Subject: Controller for the megasonic cleaning stage

We build wet benches that clean silicon wafers, and we need a process controller for the megasonic stage. It takes power, time and a start command from our host computer, drives one transducer for that time, then reports back. We need 400 a year.

The transducer is a 50 ohm load that works between 0.95 and 1.05 MHz. We need 30 W into it continuously, adjustable down to 10 W. The supply is 24 V DC, and you may draw up to 80 W.

The liquid-level and cover contacts must each stop the output by two independent ways, neither relying on software. The operator must see whether the unit has power, is driving or has faulted. The fuse must be changeable without opening the unit.

It goes in the dry electrical bay, in still air of 10 to 40 °C without condensation. That air is shared with the clean side, so nothing may blow it about or shed particles. The outside is wiped with a cloth damp with isopropanol or water.

Room is 270 mm long, sockets included but not plugs, 155 mm deep from our panel and 100 mm high. One person holds it up while fitting the bolts, so keep it under 2.5 kg.

Our panel has two level rows of holes, 72 mm apart, with two M4 bolts in each. The bolts come through from behind, stand 8 to 10 mm proud and are tightened to 1 N·m. Their spacing along the row varies between benches from 100 to 160 mm.

Our cables are already made. They end in a DE-9 male plug (RS-232), a DA-15 male plug (interlocks), a 50 ohm BNC plug (transducer) and a three-pole 5.08 mm terminal plug with locking screws (supply and earth). Resistance from the earth point to any exposed part of the case must be 0.1 ohm at most.

## Design

## What 30 W in still air means

I rate the output at 35 W, to have something over the 30 W asked. With a switching output stage I estimate 50 W in at that rating, so 50 − 35 = 15 W becomes heat. At the top of the adjustable rail the input is 67 W and the loss about 20 W.

No air may be blown, so the case itself is the cooler. I set a target of 2 °C/W from case to air: 20 W × 2 = 40 °C rise, or an 80 °C case in 40 °C air. The front, top and bottom envelope is 0.22 × (0.09 + 2 × 0.139) = 0.081 m². At 8 W/m²K that gives about 1.5 °C/W before counting any fin area.

The other load is the mounting. An M4 bolt at 1 N·m pulls about 1 / (0.2 × 0.004) = 1,250 N.

## Main choices

| Question | Chosen | Alternative | Why it loses |
|---|---|---|---|
| Output stage | Class E, one 200 V transistor | Linear class AB | At about 50% efficiency, 30 W out means 30 W lost: 60 °C rise at 2 °C/W, a 100 °C case |
| Boards | Two of 214 × 100, stacked | One board of the same area | 428 cm² is more than the whole 270 × 155 footprint (419 cm²) |
| Case | Two like halves, slid together | One closed tube | Needs a hollow die and a 164 mm circle; a half fits in about 114 mm with an open die |
| Mounting | Nuts sliding in slots | Tapped holes in the back | Tapped holes suit one bolt spacing; the benches vary by 60 mm |

## Fitting the stack into 100 × 155

The boards are 35 mm apart, with 23.4 mm outside each. With two 1.6 mm boards and two 2.5 mm flanges the height is 35 + 46.8 + 3.2 + 5 = 90 mm. The tall coil and the RF socket stand between the boards; the D-sub sockets stand on the upper one.

Across the depth, 100 mm of board, 0.5 mm play at each edge, two 3 mm webs and two rows of 16 mm fins make 139 mm.

The bare case is 220 mm long. The BNC socket stands 18.1 mm out at one end and the cap screws 2.8 mm at the other, giving 241 mm.

## One profile for both halves

Each half has nine fins at 5 mm pitch, 1.5 mm thick at the tip and 1.9 mm at the root, between two 18 mm rails. One long edge carries a 3 mm bead and the other its socket, with 0.3 mm radial play. Turned half a turn about its length, the same profile closes on itself.

Every slot, socket and screw port is open to one side, so the die needs no core. Board guides are 2.0 mm wide for a 1.6 mm board.

The section is about 1,240 mm², so each half weighs 1,240 × 215 × 0.0027 = 720 g. Both take 1.44 kg of the 2.5 kg allowed.

## Heat from tab to fin

The four power devices are TO-220 packages. They screw to two aluminium bars, 160 × 20 × 10 mm, one per board, through insulating pads and bushes. Each bar is drawn to the front wall by two M3 screws, from outside through the rail's slot. The slot is 12 mm deep and leaves 7 mm of metal under the screw heads. Both bars are on the front half, because the panel covers the rear fins.

The lower bar carries the RF transistor (11 W at worst) and the rail regulator (3.5 W). I allow 0.5 °C/W for its dry joint, so it runs about 7 °C above the case.

## Setting the output

A step-down regulator feeds the class E stage from about 7 to 21 V. Power follows the square of the rail: if 35 W needs about 18 V, 7 V gives 35 × (7/18)² ≈ 5 W. The ideal drain peak is 3.56 × 21 = 75 V; the 200 V part leaves room for mismatch.

The output coil must be 4.1 µH. Seventeen turns on a T106-2 core (13.5 nH per turn squared) give 3.9 µH, and closing up the turns brings it to value before varnishing. Its screw tightens on a 15 mm spacer, not on the winding; a sponge pad takes up the remaining gap.

At 67 W the supply current is 67 / 24 = 2.8 A, so the fuse is 4 A slow. Its holder opens through the right cap.

For the interlocks, one channel is a hardware latch that stops rail and drive. The other is a pair of relay contacts in series, which hold in a relay in the RF rail.

## Bolting to any bench

The rear rails are 72 mm apart and take four nuts, 20 × 7 × 4 mm. Each has an M4 thread and, 6.5 mm along, an M3 set screw that bears on the slot's floor and jacks the nut against the lips. The nut then stays put while the case is offered up.

The lips' flat contact is about 0.55 mm wide on each side after the corner radii. If the nut spreads the pull evenly, the pressure is 1,250 / (2 × 0.55 × 20) = 57 MPa, well below the yield of 6063-T6, about 170 MPa.

## Materials and processes at 400 a year

| Piece | Material | Process | What it asks of the shape |
|---|---|---|---|
| Two housings | 6063-T6, black anodised | Extruded, sawn, milled, tapped | Open profile, rounded fins; ends masked for earthing |
| Two caps | 5052-H32, black anodised | Laser-cut | Flat, one 2.5 mm sheet; screw and earth seats bare |
| Heat bars | 6063-T6, bare | Sawn flat bar, milled, drilled | Flat faces |
| Mounting nuts | Stainless 303 | Sawn flat bar, drilled, tapped | Constant section |
| Boards | FR4 | Etched, drilled, soldered | Edges clear for the guides |
| Output coil | Enamelled copper | Wound, varnished | One layer |
| Coil discs, coil pad | Vulcanised fibre; silicone sponge | Die-cut | Flat, one hole |
| Thermal pads | Filled silicone | Die-cut | Even thickness |
| Label, hot-surface signs | Polyester film | Printed, laser-cut | Flat |

Bought parts are the sockets, fuse holder, semiconductors, core, 35 mm brass pillars, spacer, bushes, lamps, washers, screws and their standard nuts. The sockets follow the customer's four plugs. They fill the right cap, so the three lamps shine through the left one.

## Building it as one drawer

1. Screw the devices to their bars, then each board to its bar, and only then solder the device leads. This keeps strain out of them.
2. Fit the pillars and the right cap to the power board, with the RF nut and earth lead.
3. Plug in the ribbon, lower the control board, and fit its jackscrews and pillar screws.
4. Slide the housings together, then the stack in from the right. Tighten the bar screws, then the cap screws.
5. Load the nuts from the left, fit their set screws, close the left cap and add the label and the two hot-surface signs.

## Verdict against the brief

- **Size:** met; 241 × 139 × 90 mm against 270 × 155 × 100.
- **Mass:** met; 2.1 kg against 2.5.
- **Supply:** met by calculation; 67 W at most against 80.
- **30 W at 0.95 to 1.05 MHz, down to 10 W:** designed for 35 W and about 5 W; to be tested over the band.
- **Continuous running at 40 °C:** to be tested.
- **Two-way interlock stop:** provided in hardware; each channel to be tested.
- **Status and fuse:** met; three lamps, and a fuse carrier reached from outside.
- **Bolts:** met; nut centres can stand 20 to 195 mm apart, against the 100 to 160 mm asked. A bolt 8 to 10 mm proud passes the nut's inner face, 6 mm deep, and stops short of the 12 mm floor.
- **Clean air and wiping:** no fan or vents, and an anodised case. Wiping is to be tested. The cap screws, their washers, the bar screws in the front slots and the earth stud, whose head is wiped too, are stainless steel: blackened or zinc-plated steel could rust if left wet, and shed that rust into the clean side's air. The earth test below must be made with these stainless parts. The openings round the sockets are not sealed (IP20), so a damp cloth only.
- **Cables:** met; all four plugs have their socket.
- **Host control:** not shown yet; the DE-9 socket is there, but taking power, time and start over RS-232, and reporting back, must be tested with the host computer.
- **Earth, 0.1 ohm:** to be tested. Toothed washers bite on bare rims at all eight cap screws.
- **Touch:** guarded by warning only; the case, at 80 °C, is too hot to hold and can burn whoever wipes it. Each cap therefore carries a hot-surface sign, 46 × 20 mm, with the instruction to switch the unit off and let it cool before wiping it or changing the fuse. One sign is near the fuse, the other under the lamps; the finned front has no flat place wide enough for a third. The burn hazard stays open: the case must run cooler or get a touch guard, unless the customer, who is still to be asked, can keep hands off it until it has cooled.

Weak spots that remain:

- At the top of the rail the lower bar reaches about 87 °C in 40 °C air, and its trip is at 90 °C; the continuous run must be made there too, to show that 3 °C is enough. If it isn't, the rail's 21 V top must be lowered; 35 W needs only about 18 V.
- The left cap covers the fin ends and the panel covers the rear fins. I therefore count on the envelope, not on full fin area; the case temperature in that run must bear this out.
- At 0.95 MHz the transistor switches partly hard. Its 11 W is my estimate there with a mismatched load (VSWR 1.5). It must be measured before release, and the stage retuned if the loss is higher.
- The nuts must be set to the bench's spacing before the case goes up; they can't be reached afterwards.

design.py (build123d, millimetres) builds the pieces and their assembly, and ends with product, the parts list, where each made piece names the folder of its shop programs. Its other words: bodies: what moves as one, the first standing still; joins: how the copies of a body hold; joints: a tree, each at 0 in the pose drawn; after: joints that move first; holds_by: the pair that keeps a setting, or hand, or load; stops: copies that meet at the end of a range; cables: drawn only; order: each copy with the way it comes from, and how far; show: about six seconds of the product at work; part_of: the larger machine; in_place: wound, tied or threaded where it sits; yearly: how many are made in a year; spec: the ratings, loads, sizes and flows of such a product; harnesses: wires and cables with their ends, holds and runs, cut to length.

FILE: design.py
"""Megasonic cleaner process controller: 24 V in, 35 W at 1 MHz out, in a finned case of two like extrusions."""
from math import cos, radians, sin, tan

from build123d import *


# Case
LENGTH, HEIGHT = 220, 90
DEPTH = 139
CAP_T, CAP_R, EAR_R = 2.5, 3, 1
BODY_L = LENGTH - 2 * CAP_T
END_X, FACE_Y, MID_Z = BODY_L / 2, -DEPTH / 2, HEIGHT / 2
FIN_COUNT, FIN_PITCH, FIN_H, FIN_TIP, FIN_ROOT = 9, 5, 16, 1.5, 1.9
RAIL_W, CORNER_R, TIP_R, ROOT_R, EDGE_R = 18, 1.5, 0.7, 1.2, 0.4
WEB_T, FLANGE_T = 3, 2.5
ROOT_Y = FACE_Y + FIN_H
WALL_Y = ROOT_Y + WEB_T
SLOT_W, SLOT_DEPTH, SLOT_OFF = 4.8, 12, (HEIGHT - RAIL_W) / 2
LIP_T, CAVITY_W, CAVITY_H = 2, 7.5, 4.5  # T-slot for M4 slide nuts
NUT_X, SLIDE_L, SLIDE_W, SLIDE_T, SLIDE_THREAD = 70, 20, 7, 4, 4  # long, to spread the bolt's pull on the lips
LOCK_OFF, LOCK_L = 6.5, SLOT_DEPTH - LIP_T  # a set screw bears on the slot's floor and jacks the nut against the lips
SEAM, JOINT_H, BEAD_D, BEAD_NECK, BEAD_Y, JOINT_PLAY = 0.2, 7, 3, 1.5, 3.3, 0.3  # sliding joint
M3, M3_PITCH, M3_CLEAR, M3_WIDE, M4_CLEAR, COUNTERBORE_D, TAP_DEPTH = 3, 0.5, 3.4, 3.6, 4.5, 6, 10
M3_CORE = M3 - M3_PITCH
PORT_Y, PORT_Z, PORT_OPEN = WALL_Y - 2.2, MID_Z - 4.4, 60  # screw ports, tapped M3
CAP_SCREWS = [(i * PORT_Y, k * PORT_Z) for i in (1, -1) for k in (-1, 1)]
CAP_WASHER_T, BARE_RIM = 0.4, 2  # toothed washers earth the case on a bare rim round each screw hole

# Boards: one stack on four pillars, which slides into the guides with the right cap
BOARD_L, BOARD_W, BOARD_T, BOARD_R, BOARD_HOLE = BODY_L - 1, 100, 1.6, 3, 3.2
PILLAR_L, PILLAR_HEX, PILLARS = 35, 5.5, [(i * 88, k * 43) for i in (-1, 1) for k in (-1, 1)]
GUIDE_OFF, GUIDE_GAP, GUIDE_T, GUIDE_H, FLARE = (PILLAR_L + BOARD_T) / 2, 2, 1.5, 2, 0.7  # board guides
MOUTHS = [((-BEAD_Y, JOINT_H / 2 - MID_Z), BEAD_D + 2 * JOINT_PLAY), *(((WALL_Y + GUIDE_GAP / 2, k * GUIDE_OFF), GUIDE_GAP) for k in (-1, 1))]
POWER_Z, CONTROL_Z = (MID_Z + k * GUIDE_OFF - BOARD_T / 2 for k in (-1, 1))
POWER_TOP, CONTROL_TOP = POWER_Z + BOARD_T, CONTROL_Z + BOARD_T
LEAD_DROP = BOARD_T + 1.5

# Heat bars: each carries a board and its two devices, and is drawn to the wall by two screws through the slot's floor
BAR_SCREW_X = (-37, 33.5)
BAR_X, BAR_SPAN = sum(BAR_SCREW_X) / 2, BAR_SCREW_X[1] - BAR_SCREW_X[0]
BAR_L, BAR_H, BAR_T, BAR_CHAMFER, REBATE_W, REBATE_DEPTH = 160, 20, 10, 1, 2.5, GUIDE_H + 0.5
FIX_PITCH, FIX_OFF, DEVICE_OFF = 70, 6.5, 10
BOARD_FIXINGS = [(BAR_X + i * FIX_PITCH, WALL_Y + FIX_OFF) for i in (-1, 0, 1)]

# TO-220 devices: two hang under the power board, two stand on the control board
POWER_X, CONTROL_X = ([x + k * DEVICE_OFF for x in BAR_SCREW_X] for k in (-1, 1))
DEVICE_W, DEVICE_T, DEVICE_H, PLASTIC_H, TAB_T, TAB_HOLE, TAB_END = 10, 4.4, 15.7, 9, 1.3, 3.7, 2.8
HOLE_RISE = SLOT_OFF - GUIDE_OFF - BOARD_T / 2
LEADS_3 = [(2.54 * i, 3.15) for i in (1, 0, -1)]
LEADS_5 = [(1.7 * i, 4.5 if i % 2 else 8.2) for i in (2, 1, 0, -1, -2)]
LEAD_HOLE = 1.1
PAD_W, PAD_H, PAD_T, PAD_R, PAD_HOLE, PAD_OFF = 14, 18.5, 0.3, 1, TAB_HOLE, 5.5
BUSH_D, BUSH_BORE, BUSH_T, WASHER_T = 6, 3.1, 1, 0.5
SPIGOT_D, SPIGOT_L, RECESS_D, RECESS_DEPTH = 3.6, 2.5, 3.8, 1.5  # the bush reaches through tab and pad into the bar
TAB_Y = WALL_Y + BAR_T + PAD_T

# Output coil, set to 4.1 uH on a T106-2 core; its screw is tightened on a spacer, and a sponge pad presses the turns
CORE_OD, CORE_ID, CORE_H, CORE_R = 26.9, 14.5, 11.1, 1.2
TURNS, WIRE_D, BUILD, COIL_GAP, LEAD_ANGLE, COIL_HOLE = 17, 1.12, 1.3, 8, 25, 1.4
COIL_AT, COIL_H, LEAD_R = (56, -17), CORE_H + 2 * BUILD, CORE_OD / 2 + WIRE_D
COIL_LEADS = [(-LEAD_R * cos(radians(LEAD_ANGLE)), k * LEAD_R * sin(radians(LEAD_ANGLE))) for k in (-1, 1)]
DISC_D, DISC_T, SPACER_D, SPACER_L, SPONGE_T, SPONGE_HOLE, COIL_WASHER_T = 26, 1.5, 8, 15, 2, 9, 0.8

# Right cap: IEC 60807 D-subs (pins: y, fixing centres, shell width), IEC 61169-8 BNC, inlet, fuse holder and earth stud
DSUBS = {9: (-22, 25, 16.3), 15: (18, 33.3, 24.7)}
DSUB_H, DSUB_DEEP, DSUB_EAR, SHELL_H, SHELL_L, SHELL_R, PLUG_ROOM = 12.6, 12.7, 2.9, 7.9, 6.2, 2.3, 1.6
DSUB_PITCH, DSUB_ROWS, DSUB_BACK, DSUB_HOLE, LOCK_HOLE = 2.77, 2.84, 9.52, 1, 3.2
DSUB_Z = CONTROL_TOP + DSUB_H / 2
JACK_D, JACK_PITCH, JACK_HEAD, JACK_L = 2.84, 0.635, 3.5, 7  # 4-40 UNC jackscrews
BNC_Y, BNC_HOLE, BNC_FLAT, BNC_FRONT, BNC_BODY, BNC_BACK = 24, 13, 12.1, 20.6, 14.8, 12.7
BNC_D, BNC_PITCH, BNC_THREAD, BNC_HEX, BNC_NUT_H = 12.7, 0.907, 8.7, 16, 3  # 1/2-28 UNEF
BNC_LEGS = [(0.9, [(-BNC_BACK, 0), (-BNC_BACK, 2.54)]), (2, [(5.08 - BNC_BACK, k * 5.08) for k in (-1, 1)])]
BNC_Z = POWER_TOP + BNC_BODY / 2
INLET_Y, INLET_H, INLET_DEEP, INLET_BACK, INLET_PITCH, INLET_HOLE = -27, 8.6, 12, 10, 5.08, 1.4  # MSTB 2,5/3-GF-5,08 header
INLET_W, WINDOW_PLAY = 5 * INLET_PITCH, 0.8
FUSE_Y, FUSE_W, FUSE_L, FUSE_D, FUSE_NOSE = -4, 12, 26.5, 10, 5  # holder for IEC 60127 fuses, 5 x 20
FUSE_BACK, FUSE_PITCH, FUSE_HOLE = 26.25, 10, 1.3
EARTH_Y, EARTH_Z, RING_T, TOOTHED_T, NUT_H = -12, 50, 0.8, 0.5, 3.2
LABEL_W, LABEL_H, LABEL_T, LABEL_R, LABEL_Y, LABEL_Z = 46, 20, 0.1, 2, 24, 14  # rating label, with a hot-surface sign beside it

# Left cap: power, RF and fault lamps
LAMP_Y, LAMP_X, LAMP_RISE, LAMP_HOLE = (15, 0, -15), 3 - END_X, 6, 3.8
LAMP_PITCH, LAMP_LEAD_HOLE = 2.54, 0.9


def housing_section():
    """Half of the case: finned web, two slotted rails, and two flanges that end in a bead and in its socket."""
    low = (Align.MIN, Align.MIN)
    left = (Align.MIN, Align.CENTER)
    with BuildSketch() as section:
        with Locations((FACE_Y, -MID_Z)):
            Rectangle(FIN_H, RAIL_W, align=low)
            Rectangle((DEPTH - SEAM) / 2, FLANGE_T, align=low)
        with Locations((ROOT_Y, -MID_Z)):
            Rectangle(WEB_T, MID_Z, align=low)
        with Locations((-SEAM / 2 - FLANGE_T, -MID_Z)):
            Rectangle(FLANGE_T, JOINT_H, align=low)
        with Locations((WALL_Y, -GUIDE_OFF)), GridLocations(0, GUIDE_GAP + GUIDE_T, 1, 2):
            Rectangle(GUIDE_H, GUIDE_T, align=left)
        with Locations((FACE_Y, -SLOT_OFF)):
            Rectangle(SLOT_DEPTH, SLOT_W, align=left, mode=Mode.SUBTRACT)
        with Locations((FACE_Y + LIP_T, -SLOT_OFF)):
            Rectangle(CAVITY_H, CAVITY_W, align=left, mode=Mode.SUBTRACT)
        mirror(about=Plane.XZ)
        with GridLocations(0, FIN_PITCH, 1, FIN_COUNT):
            Polygon((FACE_Y, FIN_TIP / 2), (FACE_Y, -FIN_TIP / 2), (ROOT_Y, -FIN_ROOT / 2), (ROOT_Y, FIN_ROOT / 2), align=None)
        with Locations((-SEAM / 2 - JOINT_H, -MID_Z)):
            Rectangle(JOINT_H, JOINT_H, align=low)

        corners = {}
        for v in section.vertices():
            on_face = CORNER_R if abs(v.Y) > MID_Z - 0.01 else TIP_R
            radius = on_face if abs(v.X - FACE_Y) < 0.01 else ROOT_R if abs(v.X - ROOT_Y) < 0.01 else EDGE_R
            corners.setdefault(radius, []).append(Vector(v))
        for radius, places in corners.items():
            fillet([v for v in section.vertices() if Vector(v) in places], radius)

        for k, play, mode in ((1, 0, Mode.ADD), (-1, JOINT_PLAY, Mode.SUBTRACT)):
            with Locations((k * BEAD_Y, k * (MID_Z - JOINT_H / 2))):
                Circle(BEAD_D / 2 + play, mode=mode)
                with Locations((-k * BEAD_Y / 2, 0)):
                    Rectangle(BEAD_Y + 2 * SEAM, BEAD_NECK + 2 * play, mode=mode)
        mouth = M3_CORE * tan(radians(PORT_OPEN / 2))
        with Locations(*CAP_SCREWS[:2]):
            Circle(M3_CORE / 2, mode=Mode.SUBTRACT)
            Polygon((0, 0), (M3_CORE, -mouth), (M3_CORE, mouth), align=None, mode=Mode.SUBTRACT)
    return section.sketch


def make_far_housing():
    with BuildPart() as housing:
        with BuildSketch(Plane.YZ):
            add(housing_section())
        extrude(amount=END_X, both=True)
        for k in (-1, 1):
            with Locations(along_x(k * END_X, 0, 0, k)):
                with Locations(*[(k * y, z) for y, z in CAP_SCREWS[:2]]):
                    Hole(M3 / 2, TAP_DEPTH)
                for (y, z), d in MOUTHS:  # lead-ins for the bead and the boards
                    with Locations((k * y, z)):
                        Cone(0, d / 2 + FLARE, d / 2 + FLARE, align=(Align.CENTER, Align.CENTER, Align.MAX), mode=Mode.SUBTRACT)
    return housing.part


def make_near_housing():
    with BuildPart() as housing:
        add(make_far_housing())
        with Locations(Plane.XZ.offset(-FACE_Y)), Locations(*[(x, k * SLOT_OFF) for x in BAR_SCREW_X for k in (-1, 1)]):
            CounterBoreHole(M3_WIDE / 2, COUNTERBORE_D / 2, SLOT_DEPTH, FIN_H + WEB_T)
    return housing.part


def make_heat_bar():
    """The origin lies on the wall, between the two screws; y runs toward the board."""
    with BuildPart() as bar:
        with Locations((0, HOLE_RISE)):
            Box(BAR_L, BAR_H, BAR_T, align=(Align.CENTER, Align.MAX, Align.MIN))
        chamfer(bar.edges().filter_by(Axis.Y).group_by(Axis.Z)[0], BAR_CHAMFER)
        with Locations((0, HOLE_RISE)):  # room for the guide
            Box(BAR_L, REBATE_W, REBATE_DEPTH, align=(Align.CENTER, Align.MAX, Align.MIN), mode=Mode.SUBTRACT)
        with GridLocations(BAR_SPAN, 0, 2, 1):
            Hole(M3 / 2)
            with Locations((DEVICE_OFF, 0, BAR_T)):
                CounterBoreHole(M3 / 2, RECESS_D / 2, RECESS_DEPTH)
        with Locations(Plane((0, HOLE_RISE, FIX_OFF), x_dir=(1, 0, 0), z_dir=(0, 1, 0))), GridLocations(FIX_PITCH, 0, 3, 1):
            Hole(M3 / 2, TAP_DEPTH)
            Hole(M3_CORE / 2, TAP_DEPTH + 2)
    return bar.part


def d_shape(width, room=0):
    """The outline of a D-sub shell, wide side up."""
    with BuildSketch() as shape:
        Trapezoid(width + 1 + 2 * room, SHELL_H + 2 * room, 80, rotation=180)
        fillet(shape.vertices(), SHELL_R + room)
    return shape.sketch


def cap_blank():
    with BuildSketch() as blank:
        RectangleRounded(DEPTH, HEIGHT, CAP_R)
        with Locations(*CAP_SCREWS):
            Circle(M3_CLEAR / 2, mode=Mode.SUBTRACT)
    return blank.sketch


def make_left_cap():
    with BuildPart() as cap:
        with BuildSketch():
            add(cap_blank())
            with Locations(*[(y, CONTROL_TOP + LAMP_RISE - MID_Z) for y in LAMP_Y]):
                Circle(LAMP_HOLE / 2, mode=Mode.SUBTRACT)
        extrude(amount=CAP_T)
    return cap.part


def make_right_cap():
    band = HEIGHT - 2 * RAIL_W
    with BuildPart() as cap:
        with BuildSketch() as plate:
            add(cap_blank())
            with GridLocations(DEPTH, 0, 2, 1):  # cut back, so that air leaves between the fins
                Rectangle(2 * FIN_H, band, mode=Mode.SUBTRACT)
            fillet([v for v in plate.vertices() if abs(abs(v.Y) - band / 2) < 0.01], EAR_R)
            for y, centres, width in DSUBS.values():
                with Locations((y, DSUB_Z - MID_Z)):
                    add(d_shape(width, PLUG_ROOM), mode=Mode.SUBTRACT)
                    with GridLocations(centres, 0, 2, 1):
                        Circle(LOCK_HOLE / 2, mode=Mode.SUBTRACT)
            with Locations((BNC_Y, BNC_Z - MID_Z)):
                Circle(BNC_HOLE / 2, mode=Mode.SUBTRACT)
                with Locations((0, BNC_FLAT)):
                    Rectangle(BNC_HOLE, BNC_HOLE)
            with Locations((INLET_Y, POWER_TOP + INLET_H / 2 - MID_Z)):
                RectangleRounded(INLET_W + WINDOW_PLAY, INLET_H + WINDOW_PLAY, EDGE_R, mode=Mode.SUBTRACT)
            with Locations((FUSE_Y, POWER_TOP + FUSE_W / 2 - MID_Z)):
                Circle((FUSE_D + WINDOW_PLAY) / 2, mode=Mode.SUBTRACT)
            with Locations((EARTH_Y, EARTH_Z - MID_Z)):
                Circle(M4_CLEAR / 2, mode=Mode.SUBTRACT)
        extrude(amount=CAP_T)
    return cap.part


def dsub_contacts(pins):
    """Each contact's place across the shell, and its row's offset from the middle."""
    rows = ((pins // 2 + 1, DSUB_ROWS / 2), (pins // 2, -DSUB_ROWS / 2))
    return [((i - (count - 1) / 2) * DSUB_PITCH, off) for count, off in rows for i in range(count)]


def bare_board(holes):
    with BuildPart() as board:
        with BuildSketch():
            RectangleRounded(BOARD_L, BOARD_W, BOARD_R)
            for d, places in [(BOARD_HOLE, BOARD_FIXINGS + PILLARS), *holes]:
                with Locations(*places):
                    Circle(d / 2, mode=Mode.SUBTRACT)
        extrude(amount=BOARD_T)
    return board.part


def make_power_board():
    return bare_board([
        (LEAD_HOLE, [(x - u, TAB_Y + v) for x, leads in zip(POWER_X, (LEADS_5, LEADS_3)) for u, v in leads]),
        (COIL_HOLE, [(COIL_AT[0] + u, COIL_AT[1] + v) for u, v in COIL_LEADS]),
        *((d, [(END_X + u, BNC_Y + v) for u, v in legs]) for d, legs in BNC_LEGS),
        (INLET_HOLE, [(LENGTH / 2 - INLET_BACK, INLET_Y + i * INLET_PITCH) for i in (-1, 0, 1)]),
        (FUSE_HOLE, [(BOARD_L / 2 - FUSE_BACK + u, FUSE_Y) for u in (0, FUSE_PITCH)]),
        (M4_CLEAR, [COIL_AT])])


def make_control_board():
    back = END_X - DSUB_BACK
    return bare_board([
        (LEAD_HOLE, [(x + u, TAB_Y + v) for x in CONTROL_X for u, v in LEADS_3]),
        (DSUB_HOLE, [(back - v, DSUBS[pins][0] + u) for pins in DSUBS for u, v in dsub_contacts(pins)]),
        (LOCK_HOLE, [(back, y + k * centres / 2) for y, centres, _ in DSUBS.values() for k in (-1, 1)]),
        (LAMP_LEAD_HOLE, [(LAMP_X, y + k * LAMP_PITCH / 2) for y in LAMP_Y for k in (-1, 1)])])


def make_mounting_nut():
    with BuildPart() as nut:
        Box(SLIDE_L, SLIDE_W, SLIDE_T)
        Hole(SLIDE_THREAD / 2)
        with Locations((LOCK_OFF, 0)):
            Hole(M3 / 2)
    return nut.part


def make_thermal_pad():
    with BuildPart() as pad:
        with BuildSketch():
            with Locations((0, PAD_OFF)):
                RectangleRounded(PAD_W, PAD_H, PAD_R)
            Circle(PAD_HOLE / 2, mode=Mode.SUBTRACT)
        extrude(amount=PAD_T)
    return pad.part


def make_rating_label():
    with BuildPart() as label:
        with BuildSketch():
            RectangleRounded(LABEL_W, LABEL_H, LABEL_R)
        extrude(amount=LABEL_T)
    return label.part


def make_hot_sign():
    """Printed with the hot-surface triangle and "Switch off and let cool before wiping or changing the fuse"."""
    return make_rating_label()


def make_washer(bore, outside, thickness):
    with BuildPart() as washer:
        with BuildSketch():
            Circle(outside / 2)
            Circle(bore / 2, mode=Mode.SUBTRACT)
        extrude(amount=thickness)
    return washer.part


def make_coil_disc():
    return make_washer(M4_CLEAR, DISC_D, DISC_T)


def make_coil_pad():
    return make_washer(SPONGE_HOLE, DISC_D, SPONGE_T)


def make_core(build=0):
    with BuildPart() as core:
        with BuildSketch(Plane.XZ), Locations(((CORE_OD + CORE_ID) / 4, COIL_H / 2)):
            RectangleRounded((CORE_OD - CORE_ID) / 2 + 2 * build, CORE_H + 2 * build, CORE_R + build)
        revolve(axis=Axis.Z)
    return core.part


def make_output_coil():
    """One layer of wire round the core, and its two leads."""
    with BuildPart() as coil:
        add(make_core(BUILD))
        with BuildSketch(Plane.XY.offset(COIL_H / 2)), Locations(*COIL_LEADS):
            Circle(WIRE_D / 2)
        extrude(amount=-(COIL_H / 2 + DISC_T + LEAD_DROP))
        add(make_core(), mode=Mode.SUBTRACT)
        with Locations((-CORE_OD / 2, 0, COIL_H / 2)):  # gap between the first turn and the last
            Box(3 * BUILD, COIL_GAP, COIL_GAP, mode=Mode.SUBTRACT)
    return coil.part


def make_device(leads):
    """TO-220; the origin lies on the board, under the back of the tab."""
    foot = HOLE_RISE + TAB_END - DEVICE_H
    upright = (Align.CENTER, Align.MIN, Align.MIN)
    with BuildPart() as device:
        with Locations((0, 0, foot)):
            Box(DEVICE_W, TAB_T, DEVICE_H, align=upright)
            Box(DEVICE_W, DEVICE_T, PLASTIC_H, align=upright)
        with Locations(Plane.XZ), Locations((0, HOLE_RISE)):
            Hole(TAB_HOLE / 2)
        for x, y in leads:
            with Locations((x, y - 0.25, -LEAD_DROP)):
                Box(0.85, 0.5, foot + LEAD_DROP, align=upright)
            with Locations((x, DEVICE_T / 2, foot - 0.5)):
                Box(0.85, y - DEVICE_T / 2, 0.5, align=upright)
    return device.part


def make_bush():
    with BuildPart() as bush:
        with BuildSketch():
            Circle(BUSH_D / 2)
        extrude(amount=BUSH_T)
        with BuildSketch():
            Circle(SPIGOT_D / 2)
        extrude(amount=-SPIGOT_L)
        Hole(BUSH_BORE / 2)
    return bush.part


def make_dsub(pins):
    """Right-angle socket; the origin lies on the board, under the flange's face."""
    _, centres, width = DSUBS[pins]
    face = Plane.YZ.shift_origin((0, 0, DSUB_H / 2))
    with BuildPart() as socket:
        Box(DSUB_DEEP, centres + 2 * DSUB_EAR, DSUB_H, align=(Align.MAX, Align.CENTER, Align.MIN))
        with BuildSketch(face):
            add(d_shape(width))
            with Locations(*dsub_contacts(pins)):
                Circle(0.55, mode=Mode.SUBTRACT)
        extrude(amount=SHELL_L)
        with Locations(face), GridLocations(centres, 0, 2, 1):
            Hole(JACK_D / 2, JACK_L)
        with BuildSketch(), Locations((-DSUB_BACK, 0)):
            with Locations(*[(-v, u) for u, v in dsub_contacts(pins)]):
                Circle(0.35)
            with GridLocations(0, centres, 1, 2):
                Circle(LOCK_HOLE / 2 - 0.05)
        extrude(amount=-LEAD_DROP)
    return socket.part


def make_lamp():
    """3 mm LED on bent leads, which shines toward -x."""
    with BuildPart() as lamp:
        with BuildSketch(Plane.YZ.offset(-1.3)), Locations((0, LAMP_RISE)):
            Circle(1.5)
        extrude(amount=-5.2)
        fillet(lamp.edges().sort_by(Axis.X)[0], 1.4)
        with Locations((-1.8, 0, LAMP_RISE)):
            Cylinder(1.9, 1, rotation=(0, 90, 0))
        with Locations((0.3, 0, LAMP_RISE + 0.3)), GridLocations(0, LAMP_PITCH, 1, 2):
            Box(2, 0.5, 0.6, align=(Align.MAX, Align.CENTER, Align.MAX))
            Box(0.6, 0.5, LAMP_RISE + LEAD_DROP, align=(Align.MAX, Align.CENTER, Align.MAX))
    return lamp.part


def make_rf_socket():
    """Right-angle BNC jack; its body bears on the cap at z = 0, and its legs point to -y."""
    with BuildPart() as socket:
        for d, length in ((BNC_D, BNC_THREAD), (9.65, BNC_FRONT)):
            with BuildSketch():
                Circle(d / 2)
            extrude(amount=length)
        split(bisect_by=Plane.XZ.offset(BNC_HOLE - BNC_D / 2 - BNC_FLAT))
        Box(BNC_BODY, BNC_BODY, BNC_BODY, align=(Align.CENTER, Align.CENTER, Align.MAX))
        with BuildSketch(Plane.ZX.offset(-BNC_BODY / 2)):
            for d, legs in BNC_LEGS:
                with Locations(*legs):
                    Circle(d / 2 - 0.1)
        extrude(amount=-LEAD_DROP)
        with Locations((0, 0, BNC_FRONT - 4.2)):  # bayonet studs
            Cylinder(1, 11, rotation=(0, 90, 0))
        for outside, bore, depth in ((8.35, 4.7, 8.4), (4.7, 0, 3.2), (1.4, 0, 8.4)):
            with BuildSketch(Plane.XY.offset(BNC_FRONT)):
                Circle(outside / 2)
                if bore:
                    Circle(bore / 2, mode=Mode.SUBTRACT)
            extrude(amount=-depth, mode=Mode.SUBTRACT)
    return socket.part


def make_inlet():
    """Header for a three-pole terminal plug with two locking screws; the origin lies on the board, under its mouth."""
    mouth = Plane.YZ.shift_origin((0, 0, INLET_H / 2))
    with BuildPart() as inlet:
        Box(INLET_DEEP, INLET_W, INLET_H, align=(Align.MAX, Align.CENTER, Align.MIN))
        with BuildSketch(mouth):
            Rectangle(3 * INLET_PITCH + 0.4, INLET_H - 2)
            with GridLocations(INLET_PITCH, 0, 3, 1):
                Rectangle(1, 1, mode=Mode.SUBTRACT)
        extrude(amount=-8, mode=Mode.SUBTRACT)
        with Locations(mouth), GridLocations(4 * INLET_PITCH, 0, 2, 1):
            Hole(1.25, 6)
        with BuildSketch(), Locations((-INLET_BACK, 0)), GridLocations(0, INLET_PITCH, 1, 3):
            Circle(INLET_HOLE / 2 - 0.1)
        extrude(amount=-LEAD_DROP)
    return inlet.part


def make_fuse_holder():
    """With its slotted carrier in place; the origin lies on the board, under the body's front."""
    with BuildPart() as holder:
        Box(FUSE_L, FUSE_W, FUSE_W, align=(Align.MAX, Align.CENTER, Align.MIN))
        with BuildSketch(Plane.YZ), Locations((0, FUSE_W / 2)):
            Circle(FUSE_D / 2)
        extrude(amount=FUSE_NOSE)
        with Locations((FUSE_NOSE, 0, FUSE_W / 2)):
            Box(3, 1.2, FUSE_D - 3, mode=Mode.SUBTRACT)
        with BuildSketch(), Locations((-FUSE_BACK, 0), (FUSE_PITCH - FUSE_BACK, 0)):
            Circle(FUSE_HOLE / 2 - 0.1)
        extrude(amount=LEAD_DROP, both=True)
    return holder.part


def make_nut(d, flats, height):
    with BuildPart() as nut:
        with BuildSketch():
            RegularPolygon(flats / 2, 6, major_radius=False)
            Circle(d / 2, mode=Mode.SUBTRACT)
        extrude(amount=height)
    return nut.part


def make_pillar():
    with BuildPart() as pillar:
        with BuildSketch():
            RegularPolygon(PILLAR_HEX / 2, 6, major_radius=False)
        extrude(amount=PILLAR_L)
        with Locations(Rot(180, 0, 0), Pos(0, 0, PILLAR_L)):
            Hole(M3 / 2, TAP_DEPTH)
    return pillar.part


def make_set_screw():
    with BuildPart() as screw:
        Cylinder(M3 / 2, LOCK_L, align=(Align.CENTER, Align.CENTER, Align.MAX))
        with BuildSketch():
            RegularPolygon(0.75, 6, major_radius=False)
        extrude(amount=-2, mode=Mode.SUBTRACT)
    return screw.part


def make_jackscrew():
    with BuildPart() as screw:
        add(make_nut(JACK_D, 4.75, JACK_HEAD))
        with BuildSketch(Plane.XY.offset(0.5)):
            Circle(JACK_D / 2)
        extrude(amount=-JACK_L - 0.5)
    return screw.part


def make_screw(d, length, head_d, head_h, key=0):
    """Socket cap screw if it has a key size, else pan head with a cross recess."""
    with BuildPart() as screw:
        Cylinder(head_d / 2, head_h, align=(Align.CENTER, Align.CENTER, Align.MIN))
        fillet(screw.edges().sort_by(Axis.Z)[-1], 0.3 if key else head_h / 2)
        Cylinder(d / 2, length, align=(Align.CENTER, Align.CENTER, Align.MAX))
        with BuildSketch(Plane.XY.offset(head_h)):
            if key:
                RegularPolygon(key / 2, 6, major_radius=False)
            else:
                Rectangle(d, d / 4)
                Rectangle(d / 4, d)
        extrude(amount=-head_h / 2, mode=Mode.SUBTRACT)
    return screw.part


def along_x(x, y, z, way=1):
    """A place whose z runs along the case, and whose y is up."""
    return Location(Plane((x, y, z), x_dir=(0, way, 0), z_dir=(way, 0, 0)))


def on_wall(x, y, k):
    """A place on the lower (k = -1) or upper row of screws: z runs into the case, y toward the board."""
    return Location(Plane((x, y, MID_Z + k * SLOT_OFF), x_dir=(k, 0, 0), z_dir=(0, 1, 0)))


def at_devices(y):
    return [on_wall(x, y, k) for k, row in ((-1, POWER_X), (1, CONTROL_X)) for x in row]


def at_caps(lift):
    return [along_x(k * (LENGTH / 2 + lift), y, MID_Z + z, k) for k in (1, -1) for y, z in CAP_SCREWS]


def at_boards(lift):
    """A place over each screw hole of the boards, z away from the board: those of the bars, then those of the pillars."""
    seats = ((BOARD_FIXINGS, POWER_TOP, 0), (BOARD_FIXINGS, CONTROL_Z, 180), (PILLARS, POWER_Z, 180), (PILLARS, CONTROL_TOP, 0))
    return [Pos(x, y, z) * Rot(turn, 0, 0) * Pos(0, 0, lift) for places, z, turn in seats for x, y in places]


NUTS = [(x, -FACE_Y - LIP_T - SLIDE_T / 2, MID_Z + k * SLOT_OFF) for x in (NUT_X, -NUT_X) for k in (-1, 1)]
LOCKS = [(x + LOCK_OFF, y + SLIDE_T / 2, z) for x, y, z in NUTS]
BUSH_Y, RING_X, CLAMP_Z = TAB_Y + TAB_T + BUSH_T, END_X - TOOTHED_T - NUT_H, POWER_TOP + DISC_T + SPACER_L

if __name__ == "__main__":
    device, lamp, pad, bush, disc = make_device(LEADS_3), make_lamp(), make_thermal_pad(), make_bush(), make_coil_disc()
    screw, bar_screw, jackscrew, set_screw = make_screw(M3, 10, 5.6, 2.4), make_screw(M3, 14, 5.5, 3, 2.5), make_jackscrew(), make_set_screw()
    nut, mounting_nut, bar, pillar = make_nut(4, 7, NUT_H), make_mounting_nut(), make_heat_bar(), make_pillar()
    washer, cap_washer, toothed = make_washer(3.2, 6, WASHER_T), make_washer(3.2, 6, CAP_WASHER_T), make_washer(4.3, 8, TOOTHED_T)
    assembly = Compound(children=[
        Pos(0, 0, MID_Z) * make_near_housing(),  # Near housing-1
        Pos(0, 0, MID_Z) * Rot(180, 0, 0) * make_far_housing(),  # Far housing-1
        along_x(-LENGTH / 2, 0, MID_Z) * make_left_cap(),  # Left cap-1
        along_x(END_X, 0, MID_Z) * make_right_cap(),  # Right cap-1
        *[at * cap_washer for at in at_caps(0)],  # Cap washer
        *[at * screw for at in at_caps(CAP_WASHER_T)],  # Cap screw
        *[Pos(at) * Rot(90, 0, 0) * mounting_nut for at in NUTS],  # Mounting nut
        *[Pos(at) * Rot(-90, 0, 0) * set_screw for at in LOCKS],  # Set screw
        *[on_wall(BAR_X, WALL_Y, k) * bar for k in (-1, 1)],  # Heat bar
        *[on_wall(x, FACE_Y + SLOT_DEPTH, k) * Rot(180, 0, 0) * bar_screw for k in (-1, 1) for x in BAR_SCREW_X],  # Bar screw
        *[Pos(x, y, POWER_TOP) * pillar for x, y in PILLARS],  # Pillar
        *[at * washer for at in at_boards(0)],  # Board washer
        *[at * screw for at in at_boards(WASHER_T)],  # Board screw
        Pos(0, 0, POWER_Z) * make_power_board(),  # Power board-1
        Pos(POWER_X[0], TAB_Y, POWER_Z) * Rot(0, 180, 0) * make_device(LEADS_5),  # Rail regulator-1
        Pos(POWER_X[1], TAB_Y, POWER_Z) * Rot(0, 180, 0) * device,  # RF transistor-1
        Pos(*COIL_AT, POWER_TOP + DISC_T) * make_core(),  # Core-1
        Pos(*COIL_AT, POWER_TOP + DISC_T) * make_output_coil(),  # Output coil-1
        *[Pos(*COIL_AT, z) * disc for z in (POWER_TOP, CLAMP_Z)],  # Coil disc
        Pos(*COIL_AT, POWER_TOP + DISC_T) * make_washer(4.3, SPACER_D, SPACER_L),  # Coil spacer-1
        Pos(*COIL_AT, CLAMP_Z - SPONGE_T) * make_coil_pad(),  # Coil pad-1
        Pos(*COIL_AT, CLAMP_Z + DISC_T) * make_screw(4, 30, 8, 3.1),  # Coil screw-1
        Pos(*COIL_AT, POWER_Z - COIL_WASHER_T) * make_washer(4.3, 9, COIL_WASHER_T),  # Coil washer-1
        Pos(*COIL_AT, POWER_Z - COIL_WASHER_T) * Rot(180, 0, 0) * make_nut(4, 7, 5),  # Coil nut-1
        Pos(0, 0, CONTROL_Z) * make_control_board(),  # Control board-1
        Pos(CONTROL_X[0], TAB_Y, CONTROL_TOP) * device,  # Loop regulator-1
        Pos(CONTROL_X[1], TAB_Y, CONTROL_TOP) * device,  # Logic regulator-1
        Pos(END_X, DSUBS[9][0], CONTROL_TOP) * make_dsub(9),  # Host socket-1
        Pos(END_X, DSUBS[15][0], CONTROL_TOP) * make_dsub(15),  # Interlock socket-1
        Pos(LAMP_X, LAMP_Y[0], CONTROL_TOP) * lamp,  # Power LED-1
        Pos(LAMP_X, LAMP_Y[1], CONTROL_TOP) * lamp,  # RF LED-1
        Pos(LAMP_X, LAMP_Y[2], CONTROL_TOP) * lamp,  # Fault LED-1
        *[at * pad for at in at_devices(WALL_Y + BAR_T)],  # Thermal pad
        *[at * bush for at in at_devices(TAB_Y + TAB_T)],  # Insulating bush
        *[at * washer for at in at_devices(BUSH_Y)],  # Device washer
        *[at * washer for at in at_devices(BUSH_Y + WASHER_T)],  # Wave washer
        *[at * screw for at in at_devices(BUSH_Y + 2 * WASHER_T)],  # Device screw
        *[along_x(LENGTH / 2, y + k * c / 2, DSUB_Z) * jackscrew for y, c, _ in DSUBS.values() for k in (-1, 1)],  # Jackscrew
        Pos(LENGTH / 2, INLET_Y, POWER_TOP) * make_inlet(),  # Power inlet-1
        Pos(BOARD_L / 2, FUSE_Y, POWER_TOP) * make_fuse_holder(),  # Fuse holder-1
        along_x(END_X, BNC_Y, BNC_Z) * make_rf_socket(),  # RF socket-1
        along_x(LENGTH / 2, BNC_Y, BNC_Z) * make_washer(BNC_HOLE, BNC_HEX, TOOTHED_T),  # RF lock washer-1
        along_x(LENGTH / 2 + TOOTHED_T, BNC_Y, BNC_Z) * make_nut(BNC_D, BNC_HEX, BNC_NUT_H),  # RF nut-1
        along_x(LENGTH / 2, EARTH_Y, EARTH_Z) * make_screw(4, 12, 8, 3.1),  # Earth stud-1
        *[along_x(x, EARTH_Y, EARTH_Z, -1) * toothed for x in (END_X, RING_X - RING_T)],  # Toothed washer
        *[along_x(x - TOOTHED_T, EARTH_Y, EARTH_Z, -1) * nut for x in (END_X, RING_X - RING_T)],  # Earth nut
        along_x(LENGTH / 2, -LABEL_Y, LABEL_Z) * make_rating_label(),  # Rating label-1
        *[at * make_hot_sign() for at in (along_x(LENGTH / 2, LABEL_Y, LABEL_Z), along_x(-LENGTH / 2, 0, MID_Z, -1))],  # Hot sign
    ])


def copies(name, first, last):
    return [f"{name}-{i}" for i in range(first, last + 1)]


def put(names, way, travel=30):
    return {"put": [names] if isinstance(names, str) else names, "from": way, "travel": travel}


def on_bar(n, devices, board, side):
    """The devices are screwed to their bar on the bench, then the board; their leads are soldered last."""
    pair = 2 * n - 1, 2 * n
    return [{"put": [f"Heat bar-{n}"]}, put(copies("Thermal pad", *pair), FAR), put(devices, FAR),
            *[put(copies(name, *pair), FAR) for name in ("Insulating bush", "Device washer", "Wave washer", "Device screw")],
            put(board, side), *screwed("Board", 3 * n - 2, 3 * n, side)]


def screwed(what, first, last, way):
    return [put(copies(f"{what} {part}", first, last), way) for part in ("washer", "screw")]


def thread(male, d, pitch, start, end):
    return {"male": male, "d": d, "pitch": pitch, "from": start, "to": end}


def dsub_threads(pins):
    return [thread(False, JACK_D, JACK_PITCH, *[[x, k * DSUBS[pins][1] / 2, DSUB_H / 2] for x in (0, -JACK_L)]) for k in (-1, 1)]


RIGHT, LEFT, FAR, NEAR, ABOVE, BELOW = [1, 0, 0], [-1, 0, 0], [0, 1, 0], [0, -1, 0], [0, 0, 1], [0, 0, -1]
BLACK = "black anodised aluminium"
RIBBON = ["+24V_AUX", "GND", "FORWARD", "REFLECTED", "RELAY", "RAIL_AMPS", "RAIL_VOLTS",
          "DRAIN_PEAK", "GND", "RF_DRIVE", "GND", "TEMP", "RAIL_ON", "RAIL_SET"]
POWER_DEVICES, CONTROL_DEVICES = ["Rail regulator-1", "RF transistor-1"], ["Loop regulator-1", "Logic regulator-1"]
POWER_PARTS = ["RF socket-1", "Power inlet-1", "Fuse holder-1"]
CONTROL_PARTS = ["Host socket-1", "Interlock socket-1", "Power LED-1", "RF LED-1", "Fault LED-1"]
TO_CAP, TO_NUT, UNLOCKED = END_X - NUT_X - SLIDE_L / 2, 2 * NUT_X - SLIDE_L, 360

product = {
    "name": "Megasonic cleaner process controller",
    "yearly": 400,
    "part_of": "megasonic wafer cleaner",
    "pieces": {
        "Near housing": {"folder": "near_housing", "material": "aluminium 6063-T6", "finish": BLACK},
        "Far housing": {"folder": "far_housing", "material": "aluminium 6063-T6", "finish": BLACK},
        "Left cap": {"folder": "left_cap", "material": "aluminium 5052-H32", "finish": BLACK},
        "Right cap": {"folder": "right_cap", "material": "aluminium 5052-H32", "finish": BLACK},
        "Heat bar": {"folder": "heat_bar", "material": "aluminium 6063-T6", "finish": "aluminium"},
        "Power board": {"folder": "power_board", "material": "FR4", "finish": "green"},
        "Control board": {"folder": "control_board", "material": "FR4", "finish": "green"},
        "Output coil": {"folder": "output_coil", "material": "copper winding", "finish": "copper"},
        "Coil disc": {"folder": "coil_disc", "material": "vulcanised fibre", "finish": "#8a3b2a plastic"},
        "Coil pad": {"folder": "coil_pad", "material": "foam", "finish": "grey rubber"},  # silicone sponge
        "Thermal pad": {"folder": "thermal_pad", "material": "silicone", "finish": "grey rubber"},  # ceramic-filled, on glass cloth
        "Rating label": {"folder": "rating_label", "material": "polyester film", "finish": "light grey plastic"},
        "Hot sign": {"folder": "hot_sign", "material": "polyester film", "finish": "yellow plastic"},
        "Mounting nut": {"folder": "mounting_nut", "material": "stainless steel 303", "finish": "stainless steel"},
        "Set screw": {"bought": "ISO4026 M3x10", "finish": "blackened steel"},
        "Cap screw": {"bought": "ISO7045 M3x10", "finish": "stainless steel"},
        "Cap washer": {"bought": "toothed lock washer DIN 6798 A 3.2", "finish": "stainless steel", "grams": 0.05},
        "Bar screw": {"bought": "ISO4762 M3x14", "finish": "stainless steel"},
        "Pillar": {"bought": "hexagon standoff M3 x 35, tapped at both ends", "material": "brass C360", "finish": "nickel", "grams": 6.5,
                   "threads": [thread(False, M3, M3_PITCH, [0, 0, z], [0, 0, z + k * TAP_DEPTH]) for z, k in ((0, 1), (PILLAR_L, -1))]},
        "Board screw": {"bought": "ISO7045 M3x10"},
        "Board washer": {"bought": "spring washer DIN 137 A, 3.2 x 6", "finish": "zinc steel", "grams": 0.1},
        "Device screw": {"bought": "ISO7045 M3x10"},
        "Device washer": {"bought": "small washer ISO 7092, 3.2 x 6 x 0.5", "finish": "zinc steel", "grams": 0.1},
        "Wave washer": {"bought": "spring washer DIN 137 A, 3.2 x 6", "finish": "zinc steel", "grams": 0.1},
        "Insulating bush": {"bought": "TO-220 shoulder bush M3", "material": "PPS-GF40", "finish": "black plastic", "grams": 0.1},
        "Rail regulator": {"bought": "LM2596T-ADJ step-down regulator, TO-220-5, 3 A, loss 3.5 W", "finish": "black plastic", "grams": 2},
        "RF transistor": {"bought": "IRFB4020 MOSFET, TO-220, 200 V, loss 11 W", "finish": "black plastic", "grams": 2},
        "Loop regulator": {"bought": "L7812 regulator, TO-220, loss 1 W", "finish": "black plastic", "grams": 2},
        "Logic regulator": {"bought": "L7805 regulator, TO-220, loss 0.4 W", "finish": "black plastic", "grams": 2},
        "Core": {"bought": "iron powder toroid T106-2", "finish": "red paint", "grams": 21},
        "Coil screw": {"bought": "ISO7045 M4x30", "finish": "stainless steel"},
        "Coil nut": {"bought": "ISO10511 M4"},
        "Coil washer": {"bought": "ISO7089 M4"},
        "Coil spacer": {"bought": "plain spacer 4.3 x 8 x 15", "material": "aluminium 6061-T6", "finish": "aluminium", "grams": 1.4},
        "Host socket": {"bought": "D-sub DE-9 socket, right-angle", "finish": "steel", "grams": 9, "threads": dsub_threads(9)},
        "Interlock socket": {"bought": "D-sub DA-15 socket, right-angle", "finish": "steel", "grams": 12, "threads": dsub_threads(15)},
        "Jackscrew": {"bought": "D-sub jackscrew 4-40, low head, with thread lock", "finish": "nickel", "grams": 0.7,
                      "threads": [thread(True, JACK_D, JACK_PITCH, [0, 0, 0], [0, 0, -JACK_L])]},
        "Power LED": {"bought": "right-angle LED, 3 mm, green, 2 V 0.02 W", "finish": "green plastic", "grams": 0.2},
        "RF LED": {"bought": "right-angle LED, 3 mm, yellow, 2 V 0.02 W", "finish": "yellow plastic", "grams": 0.2},
        "Fault LED": {"bought": "right-angle LED, 3 mm, red, 2 V 0.02 W", "finish": "red plastic", "grams": 0.2},
        "Power inlet": {"bought": "pluggable terminal header MSTB 2,5/3-GF-5,08, right-angle, 12 A", "material": "PA6 V0",
                        "finish": "green plastic", "grams": 3},
        "Fuse holder": {"bought": "closed fuse holder FAB, right-angle, with a slow fuse 5 x 20, 4 A", "finish": "black plastic", "grams": 6},
        "RF socket": {"bought": "BNC bulkhead jack 50 ohm, right-angle, metal body, board mount", "finish": "nickel", "grams": 20,
                      "threads": [thread(True, BNC_D, BNC_PITCH, [0, 0, 0], [0, 0, BNC_THREAD])]},
        "RF lock washer": {"bought": "toothed lock washer 1/2", "finish": "nickel", "grams": 0.3},
        "RF nut": {"bought": "panel nut 1/2-28", "finish": "nickel", "grams": 2.4,
                   "threads": [thread(False, BNC_D, BNC_PITCH, [0, 0, 0], [0, 0, BNC_NUT_H])]},
        "Earth stud": {"bought": "ISO7045 M4x12", "finish": "stainless steel"},
        "Toothed washer": {"bought": "toothed lock washer DIN 6798 A 4.3", "finish": "zinc steel", "grams": 0.1},
        "Earth nut": {"bought": "ISO4032 M4"},
    },
    "bodies": {"case": ["Near housing-1"], **{f"{body} {i}": [f"{piece}-{i}"] for i in range(1, 5)
                                              for body, piece in (("nut", "Mounting nut"), ("lock", "Set screw"))}},
    "joins": [
        *[[part, "Power board-1", "solder"] for part in (*POWER_DEVICES, *POWER_PARTS, "Output coil-1")],
        *[[part, "Control board-1", "solder"] for part in (*CONTROL_DEVICES, *CONTROL_PARTS)],
        ["Output coil-1", "Core-1", "glue"],  # wound tight and varnished
        ["Rating label-1", "Right cap-1", "glue"],
        ["Hot sign-1", "Right cap-1", "glue"],
        ["Hot sign-2", "Left cap-1", "glue"],
    ],
    # Each nut is slid to the machine's hole, between the cap and its locked neighbour, and locked there before the case is bolted up
    "joints": [
        *[{"name": f"nut {i}", "type": "slide", "on": "case", "moves": f"nut {i}", "at": at, "axis": RIGHT if at[0] > 0 else LEFT,
           "range": [-TO_NUT, TO_CAP], "after": {f"lock {i}": UNLOCKED}, "holds_by": [f"Set screw-{i}", "Far housing-1"]}
          for i, at in enumerate(NUTS, 1)],
        *[{"name": f"lock {i}", "type": "screw", "on": f"nut {i}", "moves": f"lock {i}", "at": at, "axis": FAR,
           "pitch": M3_PITCH, "range": [0, UNLOCKED]} for i, at in enumerate(LOCKS, 1)]],
    "stops": [{"joint": f"nut {i}", "at": at, "between": [f"Mounting nut-{i}", other]} for i in range(1, 5)
              for at, other in ((TO_CAP, "Right cap-1" if i < 3 else "Left cap-1"), (-TO_NUT, f"Mounting nut-{(i + 1) % 4 + 1}"))],
    "order": [
        {"group": "coil", "steps": [{"put": ["Core-1"]}, {"put": ["Output coil-1"], "in_place": "wound"}]},
        {"group": "power card", "steps": [
            {"put": ["Power board-1"]}, put([*POWER_PARTS, "Coil disc-1"], ABOVE),
            *[put(name, ABOVE, 40) for name in ("@coil", "Coil spacer-1", "Coil pad-1", "Coil disc-2", "Coil screw-1")],
            put("Coil washer-1", BELOW), put("Coil nut-1", BELOW)]},
        {"group": "control card", "steps": [{"put": ["Control board-1"]}, put(CONTROL_PARTS, ABOVE)]},
        {"group": "control", "steps": on_bar(2, CONTROL_DEVICES, "@control card", BELOW)},
        {"group": "panel", "steps": [
            {"put": ["Right cap-1"]}, put("Earth stud-1", RIGHT), put("Toothed washer-1", LEFT), put("Earth nut-1", LEFT)]},
        {"group": "stack", "steps": [
            *on_bar(1, POWER_DEVICES, "@power card", ABOVE),
            put(copies("Pillar", 1, 4), ABOVE), *screwed("Board", 7, 10, BELOW),
            put("@panel", RIGHT), put("RF lock washer-1", RIGHT), put("RF nut-1", RIGHT),
            put("Toothed washer-2", LEFT, 15), put("Earth nut-2", LEFT, 15),
            {"put": ["@control"], "path": [[-SHELL_L - 2, 0, 0], [0, 0, 40]]},
            put(copies("Jackscrew", 1, 4), RIGHT), *screwed("Board", 11, 14, ABOVE)]},
        {"put": ["Near housing-1"]},
        put("Far housing-1", LEFT, LENGTH),
        {"put": ["@stack"], "path": [[0, 0.2, 0], [LENGTH + 10, 0, 0]]},
        put(copies("Bar screw", 1, 4), NEAR),
        *screwed("Cap", 1, 4, RIGHT),
        put(copies("Mounting nut", 1, 2), LEFT, LENGTH),
        put(copies("Mounting nut", 3, 4), LEFT, 60),
        put(copies("Set screw", 1, 4), FAR),
        put("Left cap-1", LEFT),
        *screwed("Cap", 5, 8, LEFT),
        put("Rating label-1", RIGHT),
        put("Hot sign-1", RIGHT),
        put("Hot sign-2", LEFT),
    ],
    "harnesses": [
        {"name": "Ribbon", "after": "Earth nut-2",  # plugged into the control board before that is lowered onto the pillars
         "ends": {"power": {"board": "Power board-1", "ref": "J3", "exit": RIGHT},
                  "control": {"board": "Control board-1", "ref": "J3", "exit": LEFT}},
         "runs": [["power", 95, "control"]],
         "cables": [{"kind": f"ribbon {len(RIBBON)}-way", "from": "power", "to": "control",
                     "cores": [[net, str(pin), str(pin), "grey", 0.1] for pin, net in enumerate(RIBBON, 1)]}]},
        {"name": "Earth lead", "after": "RF nut-1",
         "ends": {"board": {"board": "Power board-1", "ref": "J4"},
                  "stud": {"on": "Earth stud-1", "by": "ring M4", "at": [RING_X, EARTH_Y, EARTH_Z], "out": NEAR, "row": LEFT}},
         "runs": [["board", 38, "stud"]],
         "wires": [["PE", "board.1", "stud.1", "AWG20 green-yellow"]]},
    ],
    "show": [{"move": {f"lock {i}": UNLOCKED for i in range(1, 5)}, "seconds": 0.5},
             {"move": {f"nut {i}": 20 for i in range(1, 5)}, "seconds": 1},
             {"move": {f"lock {i}": 0 for i in range(1, 5)}, "seconds": 0.5},
             {"light": True, "seconds": 4}],
    # Watts are those at the top of the rail, 50 at the rated 35 W; the transistor's loss is that at 0.95 MHz and a VSWR of 1.5.
    "spec": {"size": [241, DEPTH, HEIGHT], "grams": 2100, "volts": 24, "watts": 67, "ip": 20, "ambient": 40, "range_c": [10, 40],
             "mates": [["Far housing-1", "T-slot for M4 nuts", [0, -FACE_Y, MID_Z + SLOT_OFF], FAR],
                       ["RF socket-1", "BNC jack"], ["Host socket-1", "DE-9 socket"], ["Interlock socket-1", "DA-15 socket"],
                       ["Power inlet-1", "3-pole terminal plug, 5.08 pitch"]]},
}
